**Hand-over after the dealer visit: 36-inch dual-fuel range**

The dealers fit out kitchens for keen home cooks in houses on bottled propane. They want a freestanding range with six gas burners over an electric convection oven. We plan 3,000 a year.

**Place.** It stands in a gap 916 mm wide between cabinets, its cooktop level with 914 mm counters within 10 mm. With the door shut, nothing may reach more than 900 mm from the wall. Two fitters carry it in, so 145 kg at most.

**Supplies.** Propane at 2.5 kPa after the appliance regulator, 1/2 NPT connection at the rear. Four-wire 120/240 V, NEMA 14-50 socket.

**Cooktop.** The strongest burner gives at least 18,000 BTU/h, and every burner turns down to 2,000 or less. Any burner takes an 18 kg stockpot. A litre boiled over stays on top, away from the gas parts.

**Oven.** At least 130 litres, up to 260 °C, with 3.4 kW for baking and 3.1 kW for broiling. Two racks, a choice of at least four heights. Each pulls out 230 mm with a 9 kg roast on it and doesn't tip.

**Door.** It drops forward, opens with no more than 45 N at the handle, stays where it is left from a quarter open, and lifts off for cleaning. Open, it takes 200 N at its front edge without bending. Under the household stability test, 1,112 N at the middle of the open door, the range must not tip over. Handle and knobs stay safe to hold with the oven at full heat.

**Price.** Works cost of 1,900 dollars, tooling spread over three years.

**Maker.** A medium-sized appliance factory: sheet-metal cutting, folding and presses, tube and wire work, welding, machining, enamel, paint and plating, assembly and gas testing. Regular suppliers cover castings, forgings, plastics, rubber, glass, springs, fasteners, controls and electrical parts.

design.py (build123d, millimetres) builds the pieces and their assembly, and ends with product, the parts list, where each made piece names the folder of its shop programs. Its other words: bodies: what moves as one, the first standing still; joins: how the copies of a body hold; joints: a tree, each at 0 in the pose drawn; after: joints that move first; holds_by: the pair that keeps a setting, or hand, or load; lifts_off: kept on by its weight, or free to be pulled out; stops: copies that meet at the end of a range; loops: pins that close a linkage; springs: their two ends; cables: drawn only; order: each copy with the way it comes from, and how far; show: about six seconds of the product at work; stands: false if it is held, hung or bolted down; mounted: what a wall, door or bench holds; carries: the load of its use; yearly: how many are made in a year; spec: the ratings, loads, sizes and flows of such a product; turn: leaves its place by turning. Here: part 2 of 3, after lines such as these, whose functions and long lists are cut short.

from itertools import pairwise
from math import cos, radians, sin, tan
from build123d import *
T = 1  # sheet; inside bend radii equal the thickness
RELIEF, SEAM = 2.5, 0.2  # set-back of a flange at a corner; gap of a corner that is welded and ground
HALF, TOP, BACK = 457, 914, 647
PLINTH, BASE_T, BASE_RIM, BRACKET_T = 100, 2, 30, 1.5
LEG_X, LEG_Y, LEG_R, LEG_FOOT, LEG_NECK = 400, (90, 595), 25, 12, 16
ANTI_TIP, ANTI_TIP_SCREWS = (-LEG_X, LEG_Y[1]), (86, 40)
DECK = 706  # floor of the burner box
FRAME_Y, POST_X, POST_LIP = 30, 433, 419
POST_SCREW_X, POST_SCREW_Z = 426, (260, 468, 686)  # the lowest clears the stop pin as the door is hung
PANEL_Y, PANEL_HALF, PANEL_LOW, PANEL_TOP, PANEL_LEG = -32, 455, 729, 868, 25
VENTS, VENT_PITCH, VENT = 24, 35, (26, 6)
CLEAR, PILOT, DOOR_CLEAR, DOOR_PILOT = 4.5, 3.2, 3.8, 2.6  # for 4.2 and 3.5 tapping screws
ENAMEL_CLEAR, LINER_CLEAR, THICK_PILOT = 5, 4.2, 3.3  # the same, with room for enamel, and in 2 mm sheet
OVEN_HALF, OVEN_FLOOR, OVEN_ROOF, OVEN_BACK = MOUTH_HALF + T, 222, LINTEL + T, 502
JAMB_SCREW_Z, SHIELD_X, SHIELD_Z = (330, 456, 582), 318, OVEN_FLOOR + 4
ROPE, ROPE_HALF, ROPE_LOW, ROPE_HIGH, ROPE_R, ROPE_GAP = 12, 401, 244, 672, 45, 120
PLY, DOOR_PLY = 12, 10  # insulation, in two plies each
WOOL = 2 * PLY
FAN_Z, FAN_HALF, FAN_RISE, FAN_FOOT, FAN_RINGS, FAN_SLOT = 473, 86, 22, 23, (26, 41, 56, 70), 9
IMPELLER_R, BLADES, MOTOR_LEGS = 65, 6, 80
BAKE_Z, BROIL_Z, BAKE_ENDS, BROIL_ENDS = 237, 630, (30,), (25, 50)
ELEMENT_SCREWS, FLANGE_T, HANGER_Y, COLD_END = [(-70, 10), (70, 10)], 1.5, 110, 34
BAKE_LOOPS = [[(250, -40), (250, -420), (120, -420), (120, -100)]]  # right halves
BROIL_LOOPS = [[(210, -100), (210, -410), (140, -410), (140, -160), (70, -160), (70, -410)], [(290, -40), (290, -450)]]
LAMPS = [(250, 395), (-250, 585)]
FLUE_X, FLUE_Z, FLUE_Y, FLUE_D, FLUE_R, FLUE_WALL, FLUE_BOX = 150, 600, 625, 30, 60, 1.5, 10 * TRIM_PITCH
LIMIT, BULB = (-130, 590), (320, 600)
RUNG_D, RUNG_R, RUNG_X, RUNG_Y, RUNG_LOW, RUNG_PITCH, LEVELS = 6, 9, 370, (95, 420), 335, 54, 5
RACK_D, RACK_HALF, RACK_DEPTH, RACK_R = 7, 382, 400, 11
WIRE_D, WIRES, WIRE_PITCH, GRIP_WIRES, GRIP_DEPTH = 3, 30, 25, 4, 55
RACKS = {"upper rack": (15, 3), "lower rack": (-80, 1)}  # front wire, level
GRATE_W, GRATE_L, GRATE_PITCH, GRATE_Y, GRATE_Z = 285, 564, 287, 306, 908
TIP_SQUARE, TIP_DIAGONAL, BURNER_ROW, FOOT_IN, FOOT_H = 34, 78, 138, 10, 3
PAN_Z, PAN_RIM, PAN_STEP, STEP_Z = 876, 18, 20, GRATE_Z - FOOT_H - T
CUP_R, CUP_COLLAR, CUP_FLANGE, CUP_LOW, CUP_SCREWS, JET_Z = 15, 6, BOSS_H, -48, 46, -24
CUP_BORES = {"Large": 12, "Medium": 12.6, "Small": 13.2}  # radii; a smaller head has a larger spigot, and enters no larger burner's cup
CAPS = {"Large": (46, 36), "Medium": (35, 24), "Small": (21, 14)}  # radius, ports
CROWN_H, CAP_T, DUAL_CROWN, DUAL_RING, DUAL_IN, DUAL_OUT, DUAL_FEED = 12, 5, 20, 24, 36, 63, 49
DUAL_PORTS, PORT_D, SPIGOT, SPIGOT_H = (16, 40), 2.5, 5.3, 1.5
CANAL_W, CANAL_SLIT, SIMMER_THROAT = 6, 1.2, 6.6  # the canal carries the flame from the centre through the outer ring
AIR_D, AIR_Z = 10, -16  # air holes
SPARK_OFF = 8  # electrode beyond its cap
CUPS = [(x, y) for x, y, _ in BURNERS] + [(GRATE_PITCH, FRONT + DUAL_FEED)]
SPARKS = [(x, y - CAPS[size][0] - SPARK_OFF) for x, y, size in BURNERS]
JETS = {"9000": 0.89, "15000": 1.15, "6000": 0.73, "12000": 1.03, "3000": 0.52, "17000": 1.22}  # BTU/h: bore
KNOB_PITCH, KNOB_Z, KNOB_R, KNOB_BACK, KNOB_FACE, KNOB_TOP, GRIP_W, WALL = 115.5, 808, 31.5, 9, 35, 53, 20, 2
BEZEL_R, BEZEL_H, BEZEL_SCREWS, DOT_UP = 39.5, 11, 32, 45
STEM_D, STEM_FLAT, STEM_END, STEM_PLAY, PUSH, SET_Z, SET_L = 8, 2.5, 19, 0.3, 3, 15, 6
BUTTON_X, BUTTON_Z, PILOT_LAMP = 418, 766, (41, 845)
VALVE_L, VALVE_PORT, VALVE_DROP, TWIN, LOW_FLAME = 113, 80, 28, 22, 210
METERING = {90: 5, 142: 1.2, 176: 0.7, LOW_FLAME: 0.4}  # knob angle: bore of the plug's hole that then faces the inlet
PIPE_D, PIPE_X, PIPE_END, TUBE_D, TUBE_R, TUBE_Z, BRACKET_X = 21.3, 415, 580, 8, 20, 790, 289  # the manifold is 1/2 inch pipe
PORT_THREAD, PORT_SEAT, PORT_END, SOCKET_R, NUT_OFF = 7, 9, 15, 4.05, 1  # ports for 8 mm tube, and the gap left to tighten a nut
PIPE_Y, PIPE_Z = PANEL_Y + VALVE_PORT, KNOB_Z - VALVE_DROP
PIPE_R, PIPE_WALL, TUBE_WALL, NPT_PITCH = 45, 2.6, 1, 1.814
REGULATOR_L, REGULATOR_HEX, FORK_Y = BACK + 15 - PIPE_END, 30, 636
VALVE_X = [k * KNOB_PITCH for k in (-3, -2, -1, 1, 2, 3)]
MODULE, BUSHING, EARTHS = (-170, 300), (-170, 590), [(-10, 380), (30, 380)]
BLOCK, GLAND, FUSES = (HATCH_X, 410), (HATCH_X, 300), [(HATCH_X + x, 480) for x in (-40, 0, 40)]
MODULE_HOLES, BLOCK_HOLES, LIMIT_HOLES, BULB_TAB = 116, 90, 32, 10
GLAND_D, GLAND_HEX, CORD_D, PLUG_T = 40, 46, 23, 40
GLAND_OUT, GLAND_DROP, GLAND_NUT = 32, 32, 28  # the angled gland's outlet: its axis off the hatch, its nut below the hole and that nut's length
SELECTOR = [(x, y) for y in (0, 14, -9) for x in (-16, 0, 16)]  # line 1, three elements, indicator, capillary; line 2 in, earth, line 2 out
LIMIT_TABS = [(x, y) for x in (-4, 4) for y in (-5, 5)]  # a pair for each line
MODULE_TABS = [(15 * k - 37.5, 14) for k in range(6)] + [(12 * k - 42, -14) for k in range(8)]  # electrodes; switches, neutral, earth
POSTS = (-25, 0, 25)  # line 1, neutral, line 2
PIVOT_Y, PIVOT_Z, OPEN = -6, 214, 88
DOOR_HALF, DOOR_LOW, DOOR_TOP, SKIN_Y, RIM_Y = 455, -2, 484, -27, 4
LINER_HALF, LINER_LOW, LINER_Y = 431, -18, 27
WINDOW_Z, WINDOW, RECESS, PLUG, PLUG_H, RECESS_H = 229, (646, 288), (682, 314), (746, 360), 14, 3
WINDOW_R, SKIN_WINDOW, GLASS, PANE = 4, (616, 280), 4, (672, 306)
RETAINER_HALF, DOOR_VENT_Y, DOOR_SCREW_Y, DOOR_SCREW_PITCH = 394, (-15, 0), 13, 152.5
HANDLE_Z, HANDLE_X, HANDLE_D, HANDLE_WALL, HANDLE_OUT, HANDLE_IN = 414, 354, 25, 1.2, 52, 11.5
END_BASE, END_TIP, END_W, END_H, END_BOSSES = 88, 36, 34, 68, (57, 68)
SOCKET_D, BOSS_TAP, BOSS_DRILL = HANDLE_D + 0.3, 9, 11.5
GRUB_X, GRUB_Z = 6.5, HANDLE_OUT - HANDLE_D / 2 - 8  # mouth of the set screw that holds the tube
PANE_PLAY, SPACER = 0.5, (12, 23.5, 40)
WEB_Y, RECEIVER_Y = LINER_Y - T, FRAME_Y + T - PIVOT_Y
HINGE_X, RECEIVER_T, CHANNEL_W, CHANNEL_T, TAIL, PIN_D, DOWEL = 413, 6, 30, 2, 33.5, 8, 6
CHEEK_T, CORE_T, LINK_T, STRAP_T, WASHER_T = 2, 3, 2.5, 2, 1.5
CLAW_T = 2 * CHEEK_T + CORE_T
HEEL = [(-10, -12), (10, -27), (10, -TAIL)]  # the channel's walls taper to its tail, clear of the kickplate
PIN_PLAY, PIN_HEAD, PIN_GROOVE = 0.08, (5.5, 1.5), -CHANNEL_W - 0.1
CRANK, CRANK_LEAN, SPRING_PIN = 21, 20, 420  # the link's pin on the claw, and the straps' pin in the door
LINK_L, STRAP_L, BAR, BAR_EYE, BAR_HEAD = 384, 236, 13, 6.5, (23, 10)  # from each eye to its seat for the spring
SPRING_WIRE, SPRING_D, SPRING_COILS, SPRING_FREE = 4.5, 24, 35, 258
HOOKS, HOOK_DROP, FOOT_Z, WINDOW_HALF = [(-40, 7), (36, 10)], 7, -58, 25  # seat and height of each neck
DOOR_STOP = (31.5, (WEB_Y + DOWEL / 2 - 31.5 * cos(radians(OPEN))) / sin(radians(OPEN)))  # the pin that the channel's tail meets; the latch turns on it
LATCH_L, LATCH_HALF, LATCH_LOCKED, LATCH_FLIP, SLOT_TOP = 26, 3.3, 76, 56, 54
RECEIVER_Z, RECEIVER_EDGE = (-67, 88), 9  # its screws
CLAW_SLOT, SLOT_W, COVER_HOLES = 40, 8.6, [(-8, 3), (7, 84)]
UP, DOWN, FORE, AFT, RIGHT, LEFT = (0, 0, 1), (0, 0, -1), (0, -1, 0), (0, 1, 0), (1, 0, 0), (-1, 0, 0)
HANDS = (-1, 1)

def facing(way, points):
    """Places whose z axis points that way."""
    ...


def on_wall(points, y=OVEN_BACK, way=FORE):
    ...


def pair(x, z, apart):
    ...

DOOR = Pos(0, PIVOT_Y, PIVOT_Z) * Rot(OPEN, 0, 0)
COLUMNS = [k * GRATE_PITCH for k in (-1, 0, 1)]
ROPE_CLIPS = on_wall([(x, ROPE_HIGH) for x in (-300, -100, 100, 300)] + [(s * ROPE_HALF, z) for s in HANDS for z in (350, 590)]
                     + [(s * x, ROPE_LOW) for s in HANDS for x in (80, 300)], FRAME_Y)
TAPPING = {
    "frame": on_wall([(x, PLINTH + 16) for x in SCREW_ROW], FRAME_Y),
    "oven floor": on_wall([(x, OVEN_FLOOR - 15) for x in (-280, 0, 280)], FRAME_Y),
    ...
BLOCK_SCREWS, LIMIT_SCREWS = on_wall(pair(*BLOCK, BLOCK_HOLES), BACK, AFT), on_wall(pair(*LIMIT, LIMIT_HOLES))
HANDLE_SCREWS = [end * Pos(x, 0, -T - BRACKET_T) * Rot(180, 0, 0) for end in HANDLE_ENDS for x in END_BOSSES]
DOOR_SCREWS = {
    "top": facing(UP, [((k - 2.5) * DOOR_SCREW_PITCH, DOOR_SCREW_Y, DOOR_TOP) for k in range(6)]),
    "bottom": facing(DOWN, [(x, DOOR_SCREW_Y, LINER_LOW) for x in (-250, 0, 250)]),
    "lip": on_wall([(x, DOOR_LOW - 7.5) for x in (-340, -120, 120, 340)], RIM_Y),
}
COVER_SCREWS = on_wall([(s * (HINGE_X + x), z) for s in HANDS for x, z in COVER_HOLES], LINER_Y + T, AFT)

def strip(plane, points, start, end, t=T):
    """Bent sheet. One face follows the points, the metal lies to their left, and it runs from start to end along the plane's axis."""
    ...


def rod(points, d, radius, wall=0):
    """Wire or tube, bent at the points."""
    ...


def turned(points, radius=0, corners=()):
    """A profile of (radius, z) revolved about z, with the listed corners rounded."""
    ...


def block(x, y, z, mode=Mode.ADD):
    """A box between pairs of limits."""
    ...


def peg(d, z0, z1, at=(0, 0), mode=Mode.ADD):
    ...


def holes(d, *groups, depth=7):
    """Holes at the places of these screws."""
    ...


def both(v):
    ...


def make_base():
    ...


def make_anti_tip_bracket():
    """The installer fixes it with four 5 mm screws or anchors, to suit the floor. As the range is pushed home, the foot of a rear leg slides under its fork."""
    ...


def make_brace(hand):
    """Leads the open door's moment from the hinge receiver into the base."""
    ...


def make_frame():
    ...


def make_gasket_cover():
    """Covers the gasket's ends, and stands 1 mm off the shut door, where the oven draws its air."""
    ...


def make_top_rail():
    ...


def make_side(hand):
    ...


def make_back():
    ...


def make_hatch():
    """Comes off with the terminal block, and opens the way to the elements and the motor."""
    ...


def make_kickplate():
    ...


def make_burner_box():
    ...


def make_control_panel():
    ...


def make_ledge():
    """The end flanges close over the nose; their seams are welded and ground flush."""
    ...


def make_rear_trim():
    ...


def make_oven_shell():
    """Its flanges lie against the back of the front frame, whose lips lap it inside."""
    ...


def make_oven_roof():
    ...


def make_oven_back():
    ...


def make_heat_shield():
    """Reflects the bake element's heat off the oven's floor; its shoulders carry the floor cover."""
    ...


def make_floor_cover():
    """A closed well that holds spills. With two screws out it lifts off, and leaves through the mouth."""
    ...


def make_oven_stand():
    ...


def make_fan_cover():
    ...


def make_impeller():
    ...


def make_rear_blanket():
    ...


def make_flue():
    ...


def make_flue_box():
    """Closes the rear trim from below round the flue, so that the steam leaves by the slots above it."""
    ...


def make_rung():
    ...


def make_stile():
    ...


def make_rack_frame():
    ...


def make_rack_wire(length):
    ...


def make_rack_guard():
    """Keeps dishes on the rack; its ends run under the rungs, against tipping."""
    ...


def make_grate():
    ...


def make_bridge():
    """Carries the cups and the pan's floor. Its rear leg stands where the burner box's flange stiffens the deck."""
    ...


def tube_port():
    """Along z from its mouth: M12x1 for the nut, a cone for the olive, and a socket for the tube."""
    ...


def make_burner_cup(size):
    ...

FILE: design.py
def flame_ports(r, top, count, width, deep=5):
    """Slots in a burner's crown, which the cap roofs."""
    with BuildPart() as part:
        with BuildSketch(*[Plane(place * Plane.YZ.location) for place in PolarLocations(r - 6, count).locations]), Locations((0, top)):
            Trapezoid(width + 0.6, deep, 86.5, rotation=180, align=(Align.CENTER, Align.MIN))
        extrude(amount=7)
    return part.part

def make_burner_head(size):
    (r, ports), spigot = CAPS[size], CUP_BORES[size] - 0.3
    with BuildPart() as part:
        add(turned([(7.2, -15), (9.2, -15), (9.7, -4), (spigot - 0.1, -4), (spigot, 0), (r + 2.5, 0), (r + 2.5, 2.5), (r - 0.4, 2.5), (r - 1, CROWN_H), (r - 4, CROWN_H),
                    (r - 4.6, 2.5), (9, 2.5), (8.6, 6), (6.4, 6), (5.6, 0)], 1, [10, 11]))
        add(flame_ports(r, CROWN_H, ports, 1.6), mode=Mode.SUBTRACT)
    return part.part


def make_burner_cap(size):
    r = CAPS[size][0]
    return turned([(0, -SPIGOT_H), (r - SPIGOT - 0.1, -SPIGOT_H), (r - SPIGOT, 0), (r, 0), (r - 0.2, CAP_T - 1), (r - 8, CAP_T), (0, CAP_T)], 1.5, [4])


def dual_casting():
    r, spigot, slit = CAPS["Small"][0], CUP_BORES["Large"] - 0.3, DUAL_RING - SPIGOT_H - CANAL_SLIT
    with BuildPart() as part:
        add(turned([(0, 0), (DUAL_OUT + 4, 0), (DUAL_OUT + 3.9, 5), (DUAL_OUT, 5), (DUAL_OUT - 0.8, DUAL_RING), (DUAL_OUT - 4, DUAL_RING), (DUAL_OUT - 4.8, 4),
                    (DUAL_IN + 4.8, 4), (DUAL_IN + 4, DUAL_RING), (DUAL_IN + 0.8, DUAL_RING), (DUAL_IN, 4), (r, 4), (r - 0.8, DUAL_CROWN), (r - 4, DUAL_CROWN),
                    (r - 4.7, 4), (0, 4)], 1.5, [3, 6, 7, 10, 11, 14]))
        for y, throat in ((0, SIMMER_THROAT / 2), (DUAL_FEED, 7.4)):  # a venturi for each flame
            with Locations((0, y)):
                add(turned([(0, -10), (spigot - 0.3, -10), (spigot, 0), (0, 0)]))
                add(turned([(0, -10), (8.5, -10), (7.7, -2), (throat, 0), (throat + 0.3, 7), (0, 7)]), mode=Mode.SUBTRACT)
        add(flame_ports(r, DUAL_CROWN, DUAL_PORTS[0], 2.4, 1.5), mode=Mode.SUBTRACT)
        with BuildSketch(Plane.XZ.offset(DUAL_IN + 2)), Locations((0, 3)):  # the canal's walls; gas weeps over them along their whole length
            Trapezoid(CANAL_W + 7.5, slit - 3, 88, align=(Align.CENTER, Align.MIN))
        extrude(amount=DUAL_OUT - DUAL_IN - 4)
        with BuildSketch(Plane.XZ.offset(DUAL_IN - 1)), Locations((0, DUAL_RING)):
            Trapezoid(CANAL_W, DUAL_RING - 5, 88, rotation=180, align=(Align.CENTER, Align.MIN))
        extrude(amount=DUAL_OUT - DUAL_IN + 2, mode=Mode.SUBTRACT)
    return part.part


DUAL_AIR = PolarLocations(CAPS["Small"][0] + SPARK_OFF, 3, -90).locations  # the first takes the electrode
DUAL_HOLES = [place * Pos(0, 0, DUAL_RING - 5 * row) * Rot(0, 90, 0) for row in (1, 2)
              for place in PolarLocations(DUAL_OUT, DUAL_PORTS[1], -90).locations[1:]]  # the canal takes the place of the first


def make_dual_head():
    with BuildPart() as part:
        add(dual_casting())
        holes(AIR_D, DUAL_AIR, depth=5)
        holes(PORT_D, DUAL_HOLES)
    return part.part


def make_ring_cap():
    inner, outer = DUAL_IN + SPIGOT, DUAL_OUT - SPIGOT
    return turned([(DUAL_IN, 0), (inner, 0), (inner + 0.1, -SPIGOT_H), (outer - 0.1, -SPIGOT_H), (outer, 0), (DUAL_OUT, 0),
                   (DUAL_OUT - 0.2, CAP_T), (DUAL_OUT - 5, CAP_T + 1), (DUAL_IN + 0.2, CAP_T - 1)], 1.5, [6, 8])


# ---- Gas train

PIPE_PATH = [(VALVE_X[0] - 40, PIPE_Y, PIPE_Z), (PIPE_X, PIPE_Y, PIPE_Z), (PIPE_X, PIPE_END, PIPE_Z)]
PIPE_PORT, PIPE_PORTS = 6, facing(UP, [(x, PIPE_Y, PIPE_Z + PIPE_D / 2) for x in VALVE_X])
OUTLETS = VALVE_X + [VALVE_X[-1] + TWIN]
OUTLET_Y = PANEL_Y + VALVE_L


def tube_path(k):
    (x, y), start = CUPS[k], OUTLETS[k]
    return [(start, OUTLET_Y - PORT_END, KNOB_Z), (start, OUTLET_Y + 20, KNOB_Z), (start, y, TUBE_Z), (x, y, TUBE_Z), (x, y, PAN_Z + CUP_LOW + PORT_END)]


def make_burner_tube(k):
    return rod(tube_path(k), TUBE_D, TUBE_R, TUBE_WALL)


def make_manifold():
    with BuildPart() as part:
        add(rod(PIPE_PATH, PIPE_D, PIPE_R, PIPE_WALL))  # 1/2 NPT at both ends; the taper isn't drawn
        holes(PIPE_PORT, PIPE_PORTS)
    return part.part


def make_manifold_bracket():
    """Carries the manifold, the control panel on its front flange, and on its top the pan's step under the grates' front feet."""
    y0, y1, top = PANEL_LEG + T, PIPE_Y + 24, PIPE_Z + 20
    with BuildPart() as part:
        add(strip(Plane.XZ, [(0, top), (0, DECK), (22, DECK)], y0 + 26, y1, BRACKET_T))
        block((0, BRACKET_T), (y0 + 10, y1), (DECK + 4, top))
        add(strip(Plane.XY, [(0, y0 + 10), (0, y0), (22, y0)], DECK, STEP_Z, BRACKET_T))
        holes(PIPE_D + 0.4, facing(RIGHT, [(0, PIPE_Y, PIPE_Z)]))
        holes(CLEAR, [Pos(-BRACKET_X) * TAPPING["bracket"][1]], depth=2)
        holes(PILOT, [Pos(-BRACKET_X) * TAPPING["panel"][1]])
    return part.part


def make_regulator_bracket():
    """Its fork carries the regulator by the hexagon, and keeps it from turning."""
    half, corner = REGULATOR_HEX / 2 + 0.15, REGULATOR_HEX / 2 / cos(radians(30))
    with BuildPart() as part:
        add(strip(Plane.YZ, [(FORK_Y - 24, DECK), (FORK_Y, DECK), (FORK_Y, PIPE_Z + 15)], PIPE_X - 35, PIPE_X + 35, BASE_T))
        with BuildSketch(Plane.XZ.offset(-FORK_Y)), Locations((PIPE_X, PIPE_Z)):
            Polygon((0, -corner), (half, -corner / 2), (half, 15), (-half, 15), (-half, -corner / 2))
        extrude(amount=BASE_T, mode=Mode.SUBTRACT)
        holes(CLEAR, "fork")
    return part.part


# ---- Controls

def knob_form(inset):
    """The knob's outside, or its hollow one wall further in."""
    r, top = KNOB_R - inset, KNOB_TOP - inset
    with BuildPart() as part:
        with BuildSketch(Plane.XY.offset(KNOB_BACK)):
            Rectangle(GRIP_W - 2 * inset, 3 * KNOB_R)
        extrude(amount=KNOB_TOP - KNOB_BACK, taper=1.5)
        peg(3 * KNOB_R, KNOB_BACK, KNOB_FACE - inset)
        add(turned([(0, KNOB_BACK), (r, KNOB_BACK), (r - 2.5, top), (0, top)]), mode=Mode.INTERSECT)
        fillet(part.edges().filter_by(lambda e: e.bounding_box().min.Z > top - 0.1), 2.5 - inset)
    return part.part


def knob_casting():
    with BuildPart() as part:
        add(knob_form(0))
        add(knob_form(WALL), mode=Mode.SUBTRACT)
        with BuildSketch(Plane.XY.offset(KNOB_BACK)), Locations((0, -1)):  # hub
            RectangleRounded(GRIP_W - 4.5, 15, 1)
        extrude(amount=KNOB_TOP - KNOB_BACK - 1, taper=-0.7)
        with BuildSketch(Plane.XY.offset(KNOB_BACK)):  # seat for an 8 mm D stem
            Circle(STEM_D / 2 + STEM_PLAY)
            with Locations((0, -STEM_FLAT - STEM_PLAY)):
                Rectangle(STEM_D, STEM_D, align=(Align.CENTER, Align.MAX), mode=Mode.SUBTRACT)
        extrude(amount=KNOB_TOP - WALL - KNOB_BACK, taper=0.8, mode=Mode.SUBTRACT)
    return part.part


SET_SCREW, KEY_HOLE = facing(FORE, [(0, -STEM_FLAT - SET_L, SET_Z), (0, -KNOB_R, SET_Z)])  # underneath


def make_knob():
    with BuildPart() as part:
        add(knob_casting())
        holes(4, [SET_SCREW], depth=SET_L)  # M4
        holes(CLEAR, [KEY_HOLE])
    return part.part


def make_set_screw():
    with BuildPart() as part:
        add(turned([(0, -SET_L), (1.25, -SET_L), (2, 0.75 - SET_L), (2, 0), (0, 0)]))
        with BuildSketch():
            RegularPolygon(1, 6, major_radius=False)
        extrude(amount=-2.3, mode=Mode.SUBTRACT)
    return part.part


def make_bezel():
    bore = KNOB_R + 1.5
    with BuildPart() as part:
        add(turned([(6, 0), (BEZEL_R, 0), (BEZEL_R, 3), (bore + 2, BEZEL_H), (bore + 0.3, BEZEL_H), (bore, WALL), (6, WALL)], 0.8, [3, 5]))
        with GridLocations(BEZEL_SCREWS, 0, 2, 1):
            Hole(CLEAR / 2)
    return part.part

# ---- Door

def make_door_skin():
    """The top flange closes over the sides; these seams are welded and ground before the coat."""
    edge = [(DOOR_HALF, SKIN_Y + RELIEF), (DOOR_HALF, SKIN_Y)]
    with BuildPart() as part:
        add(strip(Plane.XY, [(-x, y) for x, y in edge] + edge[::-1], DOOR_LOW + RELIEF, DOOR_TOP - RELIEF))
        add(strip(Plane.YZ, [(LINER_Y - 7, DOOR_TOP), (SKIN_Y, DOOR_TOP), (SKIN_Y, WINDOW_Z)], *both(DOOR_HALF - RELIEF)))
        add(strip(Plane.YZ, [(SKIN_Y, WINDOW_Z), (SKIN_Y, DOOR_LOW), (RIM_Y, DOOR_LOW), (RIM_Y, LINER_LOW + 1)], *both(RETAINER_HALF - 4)))
        rim = strip(Plane.XY, [edge[0], (DOOR_HALF, RIM_Y), (LINER_HALF + 0.5, RIM_Y)], DOOR_LOW + RELIEF, DOOR_TOP - T - SEAM)
        add([rim, mirror(rim, Plane.YZ, mode=Mode.PRIVATE)])
        block(both(DOOR_HALF), (SKIN_Y + RELIEF, RIM_Y), (DOOR_TOP - T, DOOR_TOP))
        for s in HANDS:
            block((s * LINER_HALF, s * DOOR_HALF), (RIM_Y, LINER_Y), (DOOR_TOP - T, DOOR_TOP), Mode.SUBTRACT)
        with BuildSketch(Plane.XY.offset(DOOR_TOP - T)):
            with Locations([(0, y) for y in DOOR_VENT_Y]), GridLocations(VENT_PITCH, 0, VENTS, 1):
                SlotOverall(*VENT)
        with BuildSketch(Plane.XY.offset(DOOR_LOW)):  # air inlets
            with Locations((0, DOOR_VENT_Y[0] + 3)), GridLocations(VENT_PITCH, 0, VENTS - 4, 1):
                SlotOverall(*VENT)
        extrude(amount=T, mode=Mode.SUBTRACT)
        with BuildSketch(door_plane(SKIN_Y)):
            RectangleRounded(*SKIN_WINDOW, 8)
        extrude(amount=T, mode=Mode.SUBTRACT)
        holes(DOOR_CLEAR, DOOR_SCREWS["top"], DOOR_SCREWS["lip"], depth=2)
        holes(CLEAR, HANDLE_SCREWS)
    return part.part


def door_plane(y):
    """Through the middle of the window, facing the oven."""
    return Plane((0, y, WINDOW_Z), x_dir=RIGHT, z_dir=AFT)


def liner_form():
    """The liner's oven side, as a solid."""
    low, top = RIM_Y + T, DOOR_TOP - T
    with BuildPart() as part:
        with BuildSketch(Plane.XZ.offset(-low)):
            with Locations((0, (LINER_LOW + top) / 2)):
                RectangleRounded(2 * LINER_HALF, top - LINER_LOW, 6)
        extrude(amount=low - LINER_Y)
        fillet(part.edges().group_by(Axis.Y)[-1], 3)
        with BuildSketch(door_plane(LINER_Y)):
            RectangleRounded(*PLUG, 24)
        extrude(amount=PLUG_H, taper=40)
        fillet(part.edges(Select.LAST).filter_by(Plane.XZ), 5)
        with BuildSketch(door_plane(LINER_Y + PLUG_H)):
            RectangleRounded(*RECESS, 12)
        extrude(amount=-RECESS_H, taper=45, mode=Mode.SUBTRACT)
        fillet(part.edges(Select.LAST).filter_by(Plane.XZ), 3)
    return part.part


def make_door_liner():
    with BuildPart() as part:
        add(liner_form())
        offset(amount=-T, openings=part.faces().sort_by(Axis.Y)[0])
        with BuildSketch(door_plane(LINER_Y)):
            RectangleRounded(*WINDOW, WINDOW_R)
        extrude(amount=PLUG_H, mode=Mode.SUBTRACT)
        for s in HANDS:  # the hinges slide in from below
            block((s * RETAINER_HALF, s * HALF), (0, 2 * LINER_Y), (LINER_LOW, LINER_LOW + 7), Mode.SUBTRACT)
            block((s * HINGE_X - SLOT_W / 2, s * HINGE_X + SLOT_W / 2), (0, 2 * LINER_Y), (LINER_LOW, CLAW_SLOT + 3), Mode.SUBTRACT)
        holes(LINER_CLEAR, DOOR_SCREWS["top"], DOOR_SCREWS["bottom"])
        holes(CLEAR, COVER_SCREWS)
    return part.part


PANE_Y = LINER_Y + PLUG_H - RECESS_H - T - GLASS


def make_glass_retainer():
    """Its window flanges space the panes and press the inner one to the liner."""
    y, low, top, (w, h) = RIM_Y + T, LINER_LOW + T, DOOR_TOP - 2 * T, (v / 2 + 4 for v in WINDOW)
    with BuildPart() as part:
        add(strip(Plane.YZ, [(LINER_Y - 5, top), (y, top), (y, low), (LINER_Y - 5, low)], *both(RETAINER_HALF)))
        with BuildSketch(door_plane(y)):
            Rectangle(2 * (w + RELIEF), 2 * (h + RELIEF))
        extrude(amount=T, mode=Mode.SUBTRACT)
        with Locations(Pos(0, 0, WINDOW_Z), Pos(0, 0, WINDOW_Z) * Rot(0, 180, 0)):
            add(strip(Plane.XY, [(w, PANE_Y), (w, y), (w + 10, y)], *both(h - LINER_Y - 2)))
            add(strip(Plane.YZ, [(y, h + 10), (y, h), (PANE_Y, h)], *both(w - 1)))
        holes(DOOR_PILOT, *DOOR_SCREWS.values(), depth=3)
    return part.part


def make_pane_clip():
    """A shelf for the edges of the middle and the outer pane, which lie below z = 0."""
    return strip(Plane.YZ, [(SKIN_Y + 2, 0), (RIM_Y + T, 0), (RIM_Y + T, 14)], *both(15))


def make_door_blanket():
    with BuildPart() as part:
        block(both(RETAINER_HALF), (WEB_Y - DOOR_PLY, WEB_Y), (DOOR_LOW, DOOR_TOP - 14))
        with BuildSketch(door_plane(0)):
            Rectangle(WINDOW[0] + 10, WINDOW[1] + 10)
        extrude(amount=LINER_Y, mode=Mode.SUBTRACT)
    return part.part


def end_form(inset):
    """The handle end's outside, or its hollow one wall further in."""
    with BuildPart() as part:
        with BuildSketch(Plane.YZ) as section:
            Trapezoid(END_W - 2 * inset, END_H - inset, 88.5, align=(Align.CENTER, Align.MIN))
            fillet(section.vertices().group_by(Axis.Y)[-1], 7 - inset)
        extrude(amount=END_BASE)
        with BuildSketch(Plane.XZ):
            Polygon((inset, 0), (END_BASE - 1.3 * inset, 0), (END_TIP - 1.3 * inset, END_H), (inset + 0.8, END_H))
        extrude(amount=END_W, both=True, mode=Mode.INTERSECT)
    return part.part


def end_casting():
    with BuildPart() as part:
        add(end_form(0))
        add(end_form(WALL), mode=Mode.SUBTRACT)
        for x in END_BOSSES:  # screw bosses
            depth = min(24, END_H * (END_BASE - x - 5) / (END_BASE - END_TIP))
            with Locations((x, 0)):
                add(turned([(1.65, 0), (4, 0), (4.7, END_H), (0, END_H), (0, depth), (1.35, depth)]))
        with BuildSketch(Plane.XZ):  # the tube's saddle and end stop
            Polygon((0, HANDLE_OUT), (HANDLE_IN + 2, HANDLE_OUT), (HANDLE_IN + 2.5, END_H), (0, END_H))
        extrude(amount=END_W, both=True)
        with BuildSketch(Plane.XY.offset(GRUB_Z)):  # the set screw's boss
            SlotCenterToCenter(2 * GRUB_X, 8)
        extrude(amount=HANDLE_OUT - GRUB_Z, taper=-1.5)
        add(end_form(0), mode=Mode.INTERSECT)
        holes(SOCKET_D, facing(LEFT, [(0, 0, HANDLE_OUT)]), depth=HANDLE_IN + 0.2)
    return part.part


def make_handle_end():
    with BuildPart() as part:
        add(end_casting())
        for x in END_BOSSES:
            peg(3.3, 0, BOSS_DRILL, (x, 0), Mode.SUBTRACT)
            peg(4, 0, BOSS_TAP, (x, 0), Mode.SUBTRACT)
        peg(4, GRUB_Z, HANDLE_OUT, (GRUB_X, 0), Mode.SUBTRACT)  # M4
    return part.part


def make_handle_rail():
    """Spreads the handle's load along the skin."""
    y = SKIN_Y + T
    with BuildPart() as part:
        add(strip(Plane.YZ, [(y + 12, HANDLE_Z + 25), (y, HANDLE_Z + 25), (y, HANDLE_Z - 25), (y + 12, HANDLE_Z - 25)], *both(LINER_HALF - 1), BRACKET_T))
        holes(CLEAR, HANDLE_SCREWS)
    return part.part


def make_handle_tube():
    with BuildPart() as part:
        with BuildSketch(Plane.YZ):
            Circle(HANDLE_D / 2)
            Circle(HANDLE_D / 2 - HANDLE_WALL, mode=Mode.SUBTRACT)
        extrude(amount=HANDLE_X + HANDLE_IN, both=True)
    return part.part


# ---- Hinges, about the hinge axis

def make_hinge_cover():
    with BuildPart() as part:
        with BuildSketch() as outline:
            Polygon((16, -11), (16, 102), (-2, 102), (-2, 52), (-16, 22), (-16, -11))
            with Locations((0, -11)):
                Rectangle(SLOT_W, 2 * (CLAW_SLOT + 3 + 11), mode=Mode.SUBTRACT)
            fillet(outline.vertices(), 1.5)
            with Locations(COVER_HOLES):
                Circle(CLEAR / 2, mode=Mode.SUBTRACT)
        extrude(amount=T / 2, both=True)
    return part.part


LINK_PIN = (CRANK * sin(radians(CRANK_LEAN)), CRANK * cos(radians(CRANK_LEAN)))
CLAW_NOSE = [(-10, 8), (-10, -10), (4, -12), (24, -30)]
CLAW_FOOT = [(RECEIVER_Y - 8, FOOT_Z), (RECEIVER_Y, FOOT_Z)]


def claw_plate(upper, t, dowels=()):
    """One leaf of the claw. They all share the nose round the pivot, and the foot that bears on the receiver."""
    with BuildPart() as part:
        with BuildSketch(Plane.YZ) as outline:
            Polygon(*CLAW_NOSE, *CLAW_FOOT, *upper)
            fillet([v for v in outline.vertices() if (round(v.X), round(v.Y)) in (*CLAW_NOSE, (28, 37), (2, 30))], 10)
            Circle(PIN_D / 2, mode=Mode.SUBTRACT)
            for at in dowels:
                with Locations(at):
                    Circle(DOWEL / 2, mode=Mode.SUBTRACT)
        extrude(amount=t / 2, both=True)
    return part.part


def make_hinge_claw():
    """Two of these cheeks hook down behind the receiver; link and latch turn between them."""
    behind = RECEIVER_Y + RECEIVER_T + 0.2
    hooks = [p for seat, neck in HOOKS for p in ((RECEIVER_Y, seat), (behind, seat), (behind, seat - HOOK_DROP), (behind + 7, seat - HOOK_DROP),
                                                 (behind + 7, seat + neck), (RECEIVER_Y, seat + neck))]
    return claw_plate([*hooks, (28, 37), (2, 30)], CHEEK_T, [LINK_PIN, DOOR_STOP])


def make_claw_core():
    """Spaces the cheeks; the flipped latch lies on its slope."""
    flipped = Pos(*DOOR_STOP) * Rot(0, 0, LATCH_LOCKED + LATCH_FLIP)
    slope = [tuple((flipped * Pos(u, LATCH_HALF)).position)[:2] for u in (5.5, 11)]
    return claw_plate([(RECEIVER_Y, 21.5), (slope[0][0], 21.5), *slope, (15.5, 32), (15.5, 12), (-7.8, 12)], CORE_T)


def make_hinge_latch():
    """Leaning back, it fills the receiver's slot over the hook. Flipped forward with the door open, it props the
    channel short of shut and takes the spring's load, so that the door lifts off."""
    with BuildPart() as part:
        with BuildSketch(Plane.YZ) as outline:
            Polygon((0, -LATCH_HALF), (LATCH_L, -LATCH_HALF), (LATCH_L, 7), (LATCH_L - 5, 7), (15, LATCH_HALF), (0, LATCH_HALF))
            fillet(outline.vertices().group_by(Axis.Y)[-1], 1)
            Circle(DOWEL / 2 + 2.3)
            Circle(DOWEL / 2 + 0.1, mode=Mode.SUBTRACT)
        extrude(amount=LINK_T / 2, both=True)
    return part.part


def make_draw_bar(length, pin, t, neck=BAR):
    """Link or strap, along z from its eye. They pass through the spring from opposite ends, and their heads squeeze it."""
    (w, h), waist = BAR_HEAD, length / 3
    side = [(neck / 2, 0), (neck / 2, waist), (BAR / 2, waist + 10), (BAR / 2, length), (w / 2, length), (w / 2, length + h)]
    with BuildPart() as part:
        with BuildSketch(Plane.YZ) as outline:
            Polygon(*side, *[(-y, z) for y, z in reversed(side)])
            fillet(outline.vertices().filter_by(lambda v: v.Y > length - 1), 1)
            Circle(BAR_EYE)
            Circle(pin / 2 + 0.1, mode=Mode.SUBTRACT)
        extrude(amount=t / 2, both=True)
    return part.part


def make_door_link():
    return make_draw_bar(LINK_L, DOWEL, LINK_T, neck=9)


def make_anchor_strap():
    return make_draw_bar(STRAP_L, PIN_D, STRAP_T)


EYE = Vector(0, PIVOT_Y + LINK_PIN[0], PIVOT_Z + LINK_PIN[1])
ANCHOR = (DOOR * Pos(0, 0, SPRING_PIN)).position
SPRING_WAY, SPRING_FITTED = (ANCHOR - EYE).normalized(), LINK_L + STRAP_L - (ANCHOR - EYE).length


def make_door_spring():
    return make_washer(SPRING_D - 2 * SPRING_WIRE, SPRING_D, SPRING_FITTED)


def make_hinge_receiver():
    """x runs outward; it is turned over for the other side."""
    inner, (low, high) = -CHANNEL_W / 2, RECEIVER_Z
    with BuildPart() as part:
        with BuildSketch():
            with Locations((inner, (low + high) / 2)):
                RectangleRounded(55, high - low + 2 * RECEIVER_EDGE, 3, align=(Align.MIN, Align.CENTER))
            Rectangle(CHANNEL_W + 2, 2 * WINDOW_HALF, mode=Mode.SUBTRACT)  # for the channel's tail
            for seat, top in ((HOOKS[0][0] - 0.3, 0), (HOOKS[1][0], SLOT_TOP)):
                with Locations((0, seat)):
                    Rectangle(CLAW_T + 0.4, top - seat, align=(Align.CENTER, Align.MIN), mode=Mode.SUBTRACT)
            with Locations([(0, z) for z in (low, SLOT_TOP + 11, high)]):  # M4, and between them the hole that shows over the claw
                Circle(2, mode=Mode.SUBTRACT)
            with Locations((POST_SCREW_X - HINGE_X, POST_SCREW_Z[0] - PIVOT_Z)):  # room for the post's lowest screw
                Circle(3, mode=Mode.SUBTRACT)
        extrude(amount=RECEIVER_T / 2, both=True)
    return part.part


CHANNEL_TAPS = on_wall([(s * x, z) for x, z in COVER_HOLES for s in HANDS], WEB_Y, AFT)


def make_hinge_channel():
    """At its tail the web is cut away, and the walls stand up flat to meet the stop pin with their edges."""
    half, edge = CHANNEL_W / 2, 9 - TAIL
    with BuildPart() as part:
        add(strip(Plane.XY, [(half, -10), (half, WEB_Y), (-half, WEB_Y), (-half, -10)], -TAIL, SPRING_PIN + 12, CHANNEL_T))
        block(both(half + 1), (WEB_Y - 5, WEB_Y + 1), (-TAIL - 1, edge + 1.5), Mode.SUBTRACT)
        for s in HANDS:
            block((s * half, s * (half - CHANNEL_T)), (WEB_Y - 5, WEB_Y), (-TAIL, edge))
        with BuildSketch(Plane.YZ):
            Polygon((HEEL[0][0], -TAIL), *reversed(HEEL))
        extrude(amount=half, both=True, mode=Mode.SUBTRACT)
        block(both(SLOT_W / 2), (0, WEB_Y), (-TAIL, CLAW_SLOT), Mode.SUBTRACT)
        holes(PIN_D, facing(RIGHT, [(0, 0, 0), (0, 0, SPRING_PIN)]), depth=CHANNEL_W)
        holes(4, CHANNEL_TAPS, depth=3)  # M4
    return part.part


def make_nut_plate():
    """Gives the cover's screws a diameter of thread."""
    y, low = (WEB_Y - 2 * CHANNEL_T, WEB_Y - CHANNEL_T), COVER_HOLES[0][1] - 8
    with BuildPart() as part:
        block(both(CHANNEL_W / 2 - 2 * CHANNEL_T), y, (low, COVER_HOLES[1][1] + 8))
        block(both(SLOT_W / 2), y, (low, COVER_HOLES[1][1] - 12), Mode.SUBTRACT)
        holes(4, CHANNEL_TAPS, depth=5)  # M4
    return part.part


def make_hinge_pin():
    r, groove = (PIN_D - PIN_PLAY) / 2, PIN_GROOVE
    return turned([(0, PIN_HEAD[1]), PIN_HEAD, (PIN_HEAD[0], 0), (r, 0), (r, groove), (3, groove), (3, groove - 0.8), (r, groove - 0.8),
                   (r, groove - 2), (r - 0.5, groove - 2.5), (0, groove - 2.5)])  # groove for DIN 6799 size 6


# ---- Bought parts

def make_screw(d, length, tapping=True):
    r, head, high, tip = d / 2, (0.95 if tapping else 1) * d, (0.83 if tapping else 0.775) * d, (0.8 if tapping else 0.12) * d
    with BuildPart() as part:
        add(turned([(0, -length), (0.2 * r if tapping else 0.78 * r, -length), (r, tip - length), (r, 0), (head, 0), (head, 0.5 * high), (0.64 * head, high), (0, high)]))
        with Locations((0, 0, high)), PolarLocations(0, 2, angular_range=180):
            Box(d, 0.2 * d, 0.7 * d, mode=Mode.SUBTRACT)
    return part.part


def make_nut(d, flats, high):
    with BuildPart() as part:
        with BuildSketch():
            RegularPolygon(flats / 2, 6, major_radius=False)
            Circle(d / 2, mode=Mode.SUBTRACT)
        extrude(amount=high)
    return part.part


def make_e_clip():
    with BuildPart() as part:
        with BuildSketch():
            Circle(6)
            Circle(3, mode=Mode.SUBTRACT)
            Polygon((0, 0), (8, -4), (8, 4), mode=Mode.SUBTRACT)
        extrude(amount=0.7)
    return part.part


def make_leg():
    neck = [(LEG_R, LEG_FOOT), (LEG_NECK / 2, LEG_FOOT), (LEG_NECK / 2, LEG_FOOT + 14), (LEG_R, LEG_FOOT + 14)]
    return turned([(0, 0), (LEG_R, 0), *neck, (LEG_R, PLINTH), (5, PLINTH), (5, PLINTH + 16), (0, PLINTH + 16)])


def make_dowel(length):
    r = DOWEL / 2
    return turned([(0, 0), (r - 0.6, 0), (r, 0.6), (r, length - 0.6), (r - 0.6, length), (0, length)])


def make_pane_spacer():
    with BuildPart() as part:
        Box(*SPACER, align=(Align.CENTER, Align.MAX, Align.CENTER))
    return part.part


def make_grate_foot():
    return turned([(0, 0), (4, 0), (3.35, -FOOT_H), (0, -FOOT_H)])


def make_pane():
    with BuildPart() as part:
        with BuildSketch(door_plane(0)):
            RectangleRounded(*PANE, 6)
        extrude(amount=GLASS)
    return part.part


def make_gasket():
    y = FRAME_Y - ROPE / 2
    half = [(ROPE_GAP / 2, y, ROPE_LOW), (ROPE_HALF, y, ROPE_LOW), (ROPE_HALF, y, ROPE_HIGH)]
    with BuildPart() as part:
        add(rod(half + [(-x, y, z) for x, y, z in reversed(half)], ROPE, ROPE_R))
        with Locations(ROPE_CLIPS):
            add(turned([(0, 2), (1.9, 2), (1.9, -T), (2.4, -T), (1, -3.5), (0, -3.5)]))
    return part.part


def make_oven_blanket():
    low, high = OVEN_FLOOR - 2 * T, OVEN_ROOF + 2 * T
    with BuildPart() as part:
        with BuildSketch(Plane.XZ.offset(-FRAME_Y - 17)), Locations((0, (low + high) / 2)):
            RectangleRounded(2 * (OVEN_HALF + 2 * T + WOOL), high - low + 2 * WOOL, WOOL)
            Rectangle(2 * (OVEN_HALF + 2 * T), high - low, mode=Mode.SUBTRACT)
        extrude(amount=FRAME_Y + 17 - OVEN_BACK)
    return part.part


def spades(points, z0, z1):
    """6.3 mm tab terminals."""
    with Locations([(x, y, (z0 + z1) / 2) for x, y in points]):
        Box(6.3, 0.8, abs(z1 - z0))


def stem(low):
    """A D stem, from inside its control."""
    peg(STEM_D, low, STEM_END)
    block(both(STEM_D), (-STEM_D, -STEM_FLAT), (KNOB_BACK - 2, STEM_END), Mode.SUBTRACT)


def mounting_plate():
    block(both(22), both(9), (-T - 4, -T))
    with GridLocations(BEZEL_SCREWS, 0, 2, 1):
        Hole(2, 6)


def make_valve(twin=False):
    outlets = [(0, 0), (TWIN, 0)] if twin else [(0, 0)]
    with BuildPart() as part:
        mounting_plate()
        peg(22, -VALVE_L, -T - 4)
        block(both(15), both(15), (-28, -16))  # ignition switch
        for x in both(8):
            block((x - 3, x + 3), (15, 23), (-22.4, -21.6))
        block(both(10), (-VALVE_DROP, 0), (-VALVE_PORT - 8, 8 - VALVE_PORT))
        saddle = Pos(0, -VALVE_DROP, -VALVE_PORT) * Rot(0, 90, 0)
        with Locations(saddle):
            Cylinder(PIPE_D / 2 + 4, 20)
            Hole(PIPE_D / 2)
        if twin:
            peg(18, -VALVE_L, -62, outlets[1])
            block((0, TWIN), both(6), (-VALVE_L, -62))
            holes(5, facing(RIGHT, [(TWIN / 2, 0, -70)]), depth=TWIN / 2)
            peg(5, -VALVE_L, -68, outlets[1], Mode.SUBTRACT)
        peg(STEM_D + 0.1, -64, 0, mode=Mode.SUBTRACT)
        peg(12, -88 - PUSH, -63, mode=Mode.SUBTRACT)
        holes(5, facing(AFT, [(0, -VALVE_DROP / 2, -VALVE_PORT)]), depth=VALVE_DROP / 2)
        for at in outlets:
            peg(5, -VALVE_L, -88, at, Mode.SUBTRACT)
            with Locations((*at, -VALVE_L)):
                add(tube_port(), mode=Mode.SUBTRACT)
    return part.part


def make_valve_plug():
    with BuildPart() as part:
        stem(-63)
        peg(11.9, -88, -63)
        peg(5, -88, -67, mode=Mode.SUBTRACT)
        for angle, bore in METERING.items():
            holes(bore, [Rot(0, 0, -angle) * facing(FORE, [(0, -4, -VALVE_PORT)])[0]], depth=4)
        holes(5, facing(FORE, [(0, -4, -70)]), depth=4)  # to the outer ring of a dual burner
    return part.part

def make_thermostat():
    with BuildPart() as part:
        mounting_plate()
        peg(18, -12, -T - 4)
        block(both(26), (-12, 24), (-58, -12))
        spades(SELECTOR, -66, -58)
        peg(STEM_D + 0.1, -30, 0, mode=Mode.SUBTRACT)
    return part.part


def make_thermostat_stem():
    with BuildPart() as part:
        stem(-30)
    return part.part

def make_button():
    with BuildPart() as part:
        add(turned([(0, -30), (8, -30), (8, 0), (10.5, 0), (9.5, 2), (6, 2), (6, -6), (0, -6)]))
        spades([(0, -4), (0, 4), (0, 0)], -37, -30)  # in, out, and neutral for its lamp
    return part.part


def make_button_cap():
    return turned([(0, -3.5), (5.9, -3.5), (5.9, 3), (5, 3.5), (0, 3.5)])


def make_indicator():
    with BuildPart() as part:
        add(turned([(0, -20), (5, -20), (5, 0), (7.5, 0), (6.5, 2), (5, 2), (3.5, 4), (0, 4.5)]))
        spades([(0, -2.5), (0, 2.5)], -27, -20)
    return part.part


def make_injector(bore):
    with BuildPart() as part:
        add(make_nut(bore, 7, 4))
        add(turned([(1.8, -6), (3, -6), (3, 0), (bore / 2, 0), (1.8, -1.5)]))
    return part.part


def make_tube_nut():
    with BuildPart() as part:
        add(make_nut(TUBE_D, 12, 4))
        seat = -PORT_SEAT - NUT_OFF - 0.5
        add(turned([(TUBE_D / 2, seat - 0.9), (4.1, seat - 0.9), (5, seat), (5, -PORT_THREAD), (6, -PORT_THREAD), (6, 0), (TUBE_D / 2, 0)]))  # with its olive
    return part.part


def make_pipe_cap():
    with BuildPart() as part:
        add(make_nut(PIPE_D, 27, 12))
        peg(26, -3, 0)
    return part.part


def make_regulator():
    with BuildPart() as part:
        peg(REGULATOR_HEX, -12, 50)
        with BuildSketch(Plane.XY.offset(50)):  # for the fork, and outside the back for a second wrench
            RegularPolygon(REGULATOR_HEX / 2, 6, major_radius=False, rotation=30)
        extrude(amount=REGULATOR_L - 50)
        with Locations(Pos(0, 22, 25) * Rot(90, 0, 0)):
            Cylinder(25, 24)
        peg(12, -12, REGULATOR_L, mode=Mode.SUBTRACT)
        peg(PIPE_D, -12, 0, mode=Mode.SUBTRACT)  # 1/2 NPT outlet
        peg(PIPE_D, REGULATOR_L - 14, REGULATOR_L, mode=Mode.SUBTRACT)  # 1/2 NPT inlet
    return part.part


def make_electrode(crown):
    tip = CUP_COLLAR - T + crown + 1
    with BuildPart() as part:
        add(turned([(0, -22), (3, -22), (3, 0), (5, 0), (5, 2), (3.5, 2), (3.5, tip - 5), (0, tip - 5)]))
        add(rod([(0, 0, tip - 6), (0, 0, tip), (0, SPARK_OFF - 3.2, tip)], 1.6, 1.5))
    return part.part


def make_spark_module():
    with BuildPart() as part:
        block(both(65), both(10), (0, 2))
        block(both(50), both(25), (0, 32))
        spades(MODULE_TABS, 32, 39)
        with GridLocations(MODULE_HOLES, 0, 2, 1):
            Hole(CLEAR / 2)
    return part.part


def make_element(ends, loops, hanger):
    """Sheathed tubes on a flange, with the rear wall at y = 0."""
    with BuildPart() as part:
        block(both(80), (-FLANGE_T, 0), (-7, 16))
        block(both(3.15), (0, COLD_END), both(0.4))  # earth tab
        for x, loop in zip(ends, loops):
            half = [(x, COLD_END, 0), (x, loop[0][1], 0), *[(u, v, 0) for u, v in loop]]
            add(rod(half + [(-u, v, w) for u, v, w in reversed(half)], 8, 18))
        reach = max(u for loop in loops for u, _ in loop)
        y = HANGER_Y - OVEN_BACK
        block(both(reach), (y - 6, y + 6), (2, 4.5))
        if hanger:
            block((-8, -6.5), (y - 6, y + 6), (3, OVEN_ROOF - BROIL_Z))
            block((-8, 8), (y - 6, y + 6), (OVEN_ROOF - BROIL_Z - FLANGE_T, OVEN_ROOF - BROIL_Z))
            holes(10, [Pos(0, y, 3)])
            holes(CLEAR, [Pos(0, y, OVEN_ROOF - BROIL_Z)], depth=2)
        else:
            for x in both(reach / 4):
                block((x - 1, x + 1), (y - 6, y + 6), (SHIELD_Z - BAKE_Z, 3))
        holes(CLEAR, on_wall(ELEMENT_SCREWS, 0))
    return part.part


def make_oven_lamp():
    with BuildPart() as part:
        add(turned([(0, -38), (17, -38), (17.9, -5), (18.5, -T), (17.9, -T), (17.9, 0), (25, 0), (25, 3), (22, 3), (21, 14), (0, 18)], 6, [9]))
        spades([(0, -6), (0, 6)], -45, -38)
    return part.part


def make_fan_motor():
    """The rear wall's oven side is z = 0."""
    with BuildPart() as part:
        block(both(48), both(12), (-36, -T - WOOL))
        block(both(31), (-45, 30), (-62, -36))
        spades([(-10, -35), (10, -35), (0, 20)], -69, -62)
        for at in pair(0, 0, MOTOR_LEGS):
            peg(10, -T - WOOL, -T, at)
            peg(4, -10, 0, at, Mode.SUBTRACT)
        peg(8.1, -60, 0, mode=Mode.SUBTRACT)
    return part.part


def make_fan_rotor():
    with BuildPart() as part:
        with BuildSketch(Plane.XY.offset(6)):
            Circle(3)
            Rectangle(5, 8, mode=Mode.INTERSECT)
        extrude(amount=T - 0.1)
        peg(8, -60, 6)
        peg(5, 6, 14)
    return part.part


def make_limit_switch():
    with BuildPart() as part:
        block(both(21), both(6), (0, T))
        peg(20, 0, 12)
        spades(LIMIT_TABS, 12, 19)
        with GridLocations(LIMIT_HOLES, 0, 2, 1):
            Hole(CLEAR / 2)
    return part.part


def make_bulb():
    """Goes in from behind; its clip is small enough to be led through the deck's bushing."""
    with BuildPart() as part:
        block((-5, BULB_TAB + 5), both(6), (0, T))
        peg(5, -120, 30)
        peg(CLEAR, 0, T, (BULB_TAB, 0), Mode.SUBTRACT)
    return part.part


def make_terminal_block():
    with BuildPart() as part:
        block(both(52), both(10), (0, 3))
        block(both(38), both(16), (0, 14))
        for x in POSTS:
            peg(8, 14, 22, (x, 0))
        with GridLocations(BLOCK_HOLES, 0, 2, 1):
            Hole(CLEAR / 2)
    return part.part


def make_washer(bore, d, t):
    return turned([(bore / 2, 0), (d / 2, 0), (d / 2, t), (bore / 2, t)])


def make_fuse_holder():
    with BuildPart() as part:
        add(turned([(0, -40), (5.5, -40), (5.5, -12), (6, -12), (6, 0), (8.5, 0), (8.5, 3), (7, 3), (7, 14), (0, 14)]))
        spades([(0, -3), (0, 3)], -47, -40)
    return part.part


def make_ring_lug():
    with BuildPart() as part:
        peg(11, 0, 1)
        block(both(3), (-18, 0), (0, 1))
        block(both(3), (-18, -9), (0, 6))
        Hole(2.65)
    return part.part


def make_bushing():
    return turned([(13, -7), (15.4, -7), (16.5, -T), (15.9, -T), (15.9, 0), (18.5, 0), (18.5, 2), (13, 2)])


def make_gland():
    """Leads the cord down along the back, so that the range goes close to the wall."""
    with BuildPart() as part:
        add(rod([(0, 0, -9), (0, 0, GLAND_OUT), (0, GLAND_DROP, GLAND_OUT)], GLAND_D, 24, (GLAND_D - CORD_D) / 2))
        add(make_nut(CORD_D, GLAND_HEX, 6))
        with Locations(on_wall([(0, GLAND_OUT)], GLAND_DROP, AFT)):
            add(make_nut(CORD_D, GLAND_HEX, GLAND_NUT))
    return part.part


def make_plug():
    """An angle plug, lying on its back."""
    with BuildPart() as part:
        block(both(28), (0, 70), (0, PLUG_T))
        for x, y in ((-14.3, 40), (14.3, 40), (0, 26)):
            block((x - 1.3, x + 1.3), (y - 5, y + 5), (PLUG_T, PLUG_T + 30))
        peg(6.4, PLUG_T, PLUG_T + 34, (0, 57))
    return part.part


# ---- Places of the copies

LEGS = [Pos(s * LEG_X, y) for s in HANDS for y in LEG_Y]
PAN_CUPS = [Pos(x, y, PAN_Z) for x, y in CUPS]
SEATS = [cup * Pos(0, 0, CUP_COLLAR) for cup in PAN_CUPS]
ELECTRODES = [Pos(x, y, PAN_Z + T) for x, y in SPARKS]
GRATES = [Pos(x, GRATE_Y, GRATE_Z) for x in COLUMNS]
HINGES = [Pos(s * HINGE_X, PIVOT_Y, PIVOT_Z) for s in HANDS]
LINKS, STRAPS = ([Pos(s * HINGE_X) * Plane(at, x_dir=RIGHT, z_dir=SPRING_WAY * way).location for s in HANDS] for at, way in ((EYE, 1), (ANCHOR, -1)))
LATCHES = [at * Pos(0, *DOOR_STOP) for at in HINGES]
BRAKES = [at * Rot(0, 90 * s, 0) * Pos(0, 0, CLAW_T / 2) for at in HINGES for s in HANDS]  # a washer and a stack of disc springs on each cheek
PINS = [DOOR * facing((s, 0, 0), [(s * (HINGE_X + CHANNEL_W / 2), 0, z)])[0] for s in HANDS for z in (0, SPRING_PIN)]
FAN, = on_wall([(0, FAN_Z)])
INDICATOR, = on_wall([PILOT_LAMP], PANEL_Y)
LIMIT_SWITCH, = on_wall([LIMIT], OVEN_BACK + T, AFT)
BULB_AT, = on_wall([BULB], OVEN_BACK + T, AFT)
TERMINALS, = on_wall([BLOCK], BACK - T)
STUDS = on_wall(EARTHS, BACK - T)  # the cord's earth has the first to itself
INLET, *HOLDERS = on_wall([GLAND, *FUSES], BACK, AFT)
SPARK_BOX = Pos(*MODULE, DECK)
PLUG_AT = Pos(GLAND[0], BACK + 200)
RACK_AT = [Pos(0, y, RUNG_LOW + level * RUNG_PITCH + (RUNG_D + RACK_D) / 2) for y, level in RACKS.values()]
WIRE_X = [(k - (WIRES - 1) / 2) * WIRE_PITCH for k in range(WIRES)]
LONG_X, SHORT_X = ([x for x in WIRE_X if (abs(x) < GRIP_WIRES * WIRE_PITCH / 2) == short] for short in (False, True))

if __name__ == "__main__":
    tapper, door_screw, m4x6, m4x8 = make_screw(4.2, 9.5), make_screw(3.5, 9.5), make_screw(4, 6, False), make_screw(4, 8, False)
    leg, foot, grate, bridge, bracket = make_leg(), make_grate_foot(), make_grate(), make_bridge(), make_manifold_bracket()
    cups, heads, caps = ({size: make(size) for size in CAPS} for make in (make_burner_cup, make_burner_head, make_burner_cap))
    jets = {rating: make_injector(bore) for rating, bore in JETS.items()}
    knob, bezel, valve, plug, tube_nut, electrode = make_knob(), make_bezel(), make_valve(), make_valve_plug(), make_tube_nut(), make_electrode(CROWN_H)
    rung, stile, rack, guard = make_rung(), make_stile(), make_rack_frame(), make_rack_guard()
    long_wire, short_wire = make_rack_wire(RACK_DEPTH), make_rack_wire(RACK_DEPTH - GRIP_DEPTH)
    claw, receiver, channel, cover, pin = make_hinge_claw(), make_hinge_receiver(), make_hinge_channel(), make_hinge_cover(), make_hinge_pin()
    pane, handle_end, spring, lamp = make_pane(), make_handle_end(), make_door_spring(), make_oven_lamp()
    bake, broil = make_element(BAKE_ENDS, BAKE_LOOPS, False), make_element(BROIL_ENDS, BROIL_LOOPS, True)
    flipped, jet_at = Rot(180, 0, 0), Pos(0, 0, JET_Z)
    assembly = Compound(children=[
        Location() * make_base(),  # Base-1
        *[at * leg for at in LEGS],  # Leg
        *[at * Pos(0, 0, PLINTH + BASE_T) * make_nut(10, 16, 8.4) for at in LEGS],  # Leg nut
        Pos(ANTI_TIP) * make_anti_tip_bracket(),  # Anti-tip bracket-1
        Location() * make_brace(-1),  # Left brace-1
        Location() * make_brace(1),  # Right brace-1
        Location() * make_frame(),  # Front frame-1
        Location() * make_gasket_cover(),  # Gasket cover-1
        Location() * make_top_rail(),  # Top rail-1
        Location() * make_side(-1),  # Left side-1
        Location() * make_side(1),  # Right side-1
        Location() * make_back(),  # Back-1
        Location() * make_hatch(),  # Hatch-1
        Location() * make_kickplate(),  # Kickplate-1
        Location() * make_burner_box(),  # Burner box-1
        Location() * make_control_panel(),  # Control panel-1
        Location() * make_ledge(),  # Ledge-1
        Location() * make_rear_trim(),  # Rear trim-1
        Location() * make_oven_shell(),  # Oven shell-1
        Location() * make_oven_roof(),  # Oven roof-1
        Location() * make_oven_back(),  # Oven back-1
        Location() * make_heat_shield(),  # Heat shield-1
        Location() * make_floor_cover(),  # Floor cover-1
        Location() * make_oven_stand(),  # Oven stand-1
        Location() * make_fan_cover(),  # Fan cover-1
        Pos(FLUE_X) * make_flue(),  # Flue-1
        Location() * make_flue_box(),  # Flue box-1
        Location() * make_oven_blanket(),  # Oven blanket-1
        *[Pos(0, y) * make_rear_blanket() for y in (0, PLY)],  # Rear blanket
        Location() * make_gasket(),  # Gasket-1
        Pos(0, OVEN_BACK, BAKE_Z) * bake,  # Bake element-1
        Pos(0, OVEN_BACK, BROIL_Z) * broil,  # Broil element-1
        FAN * make_fan_motor(),  # Fan motor-1
        FAN * make_fan_rotor(),  # Fan rotor-1
        FAN * Pos(0, 0, 6) * make_impeller(),  # Impeller-1
        FAN * Pos(0, 0, 6 + T) * make_nut(5, 8, 5.1),  # Impeller nut-1
        *[at * lamp for at in on_wall(LAMPS)],  # Oven lamp
        LIMIT_SWITCH * make_limit_switch(),  # Limit switch-1
        *[at * m4x8 for at in LIMIT_SCREWS],  # Limit screw
        *[at * Pos(0, 0, -2 * T) * flipped * make_nut(4, 7, 3.2) for at in LIMIT_SCREWS],  # Limit nut
        BULB_AT * make_bulb(),  # Sensing bulb-1
        *[Pos(s * RUNG_X, RUNG_Y[s > 0], RUNG_LOW + k * RUNG_PITCH) * Rot(0, 0, 90 - 90 * s) * rung for s in HANDS for k in range(LEVELS)],  # Ladder rung
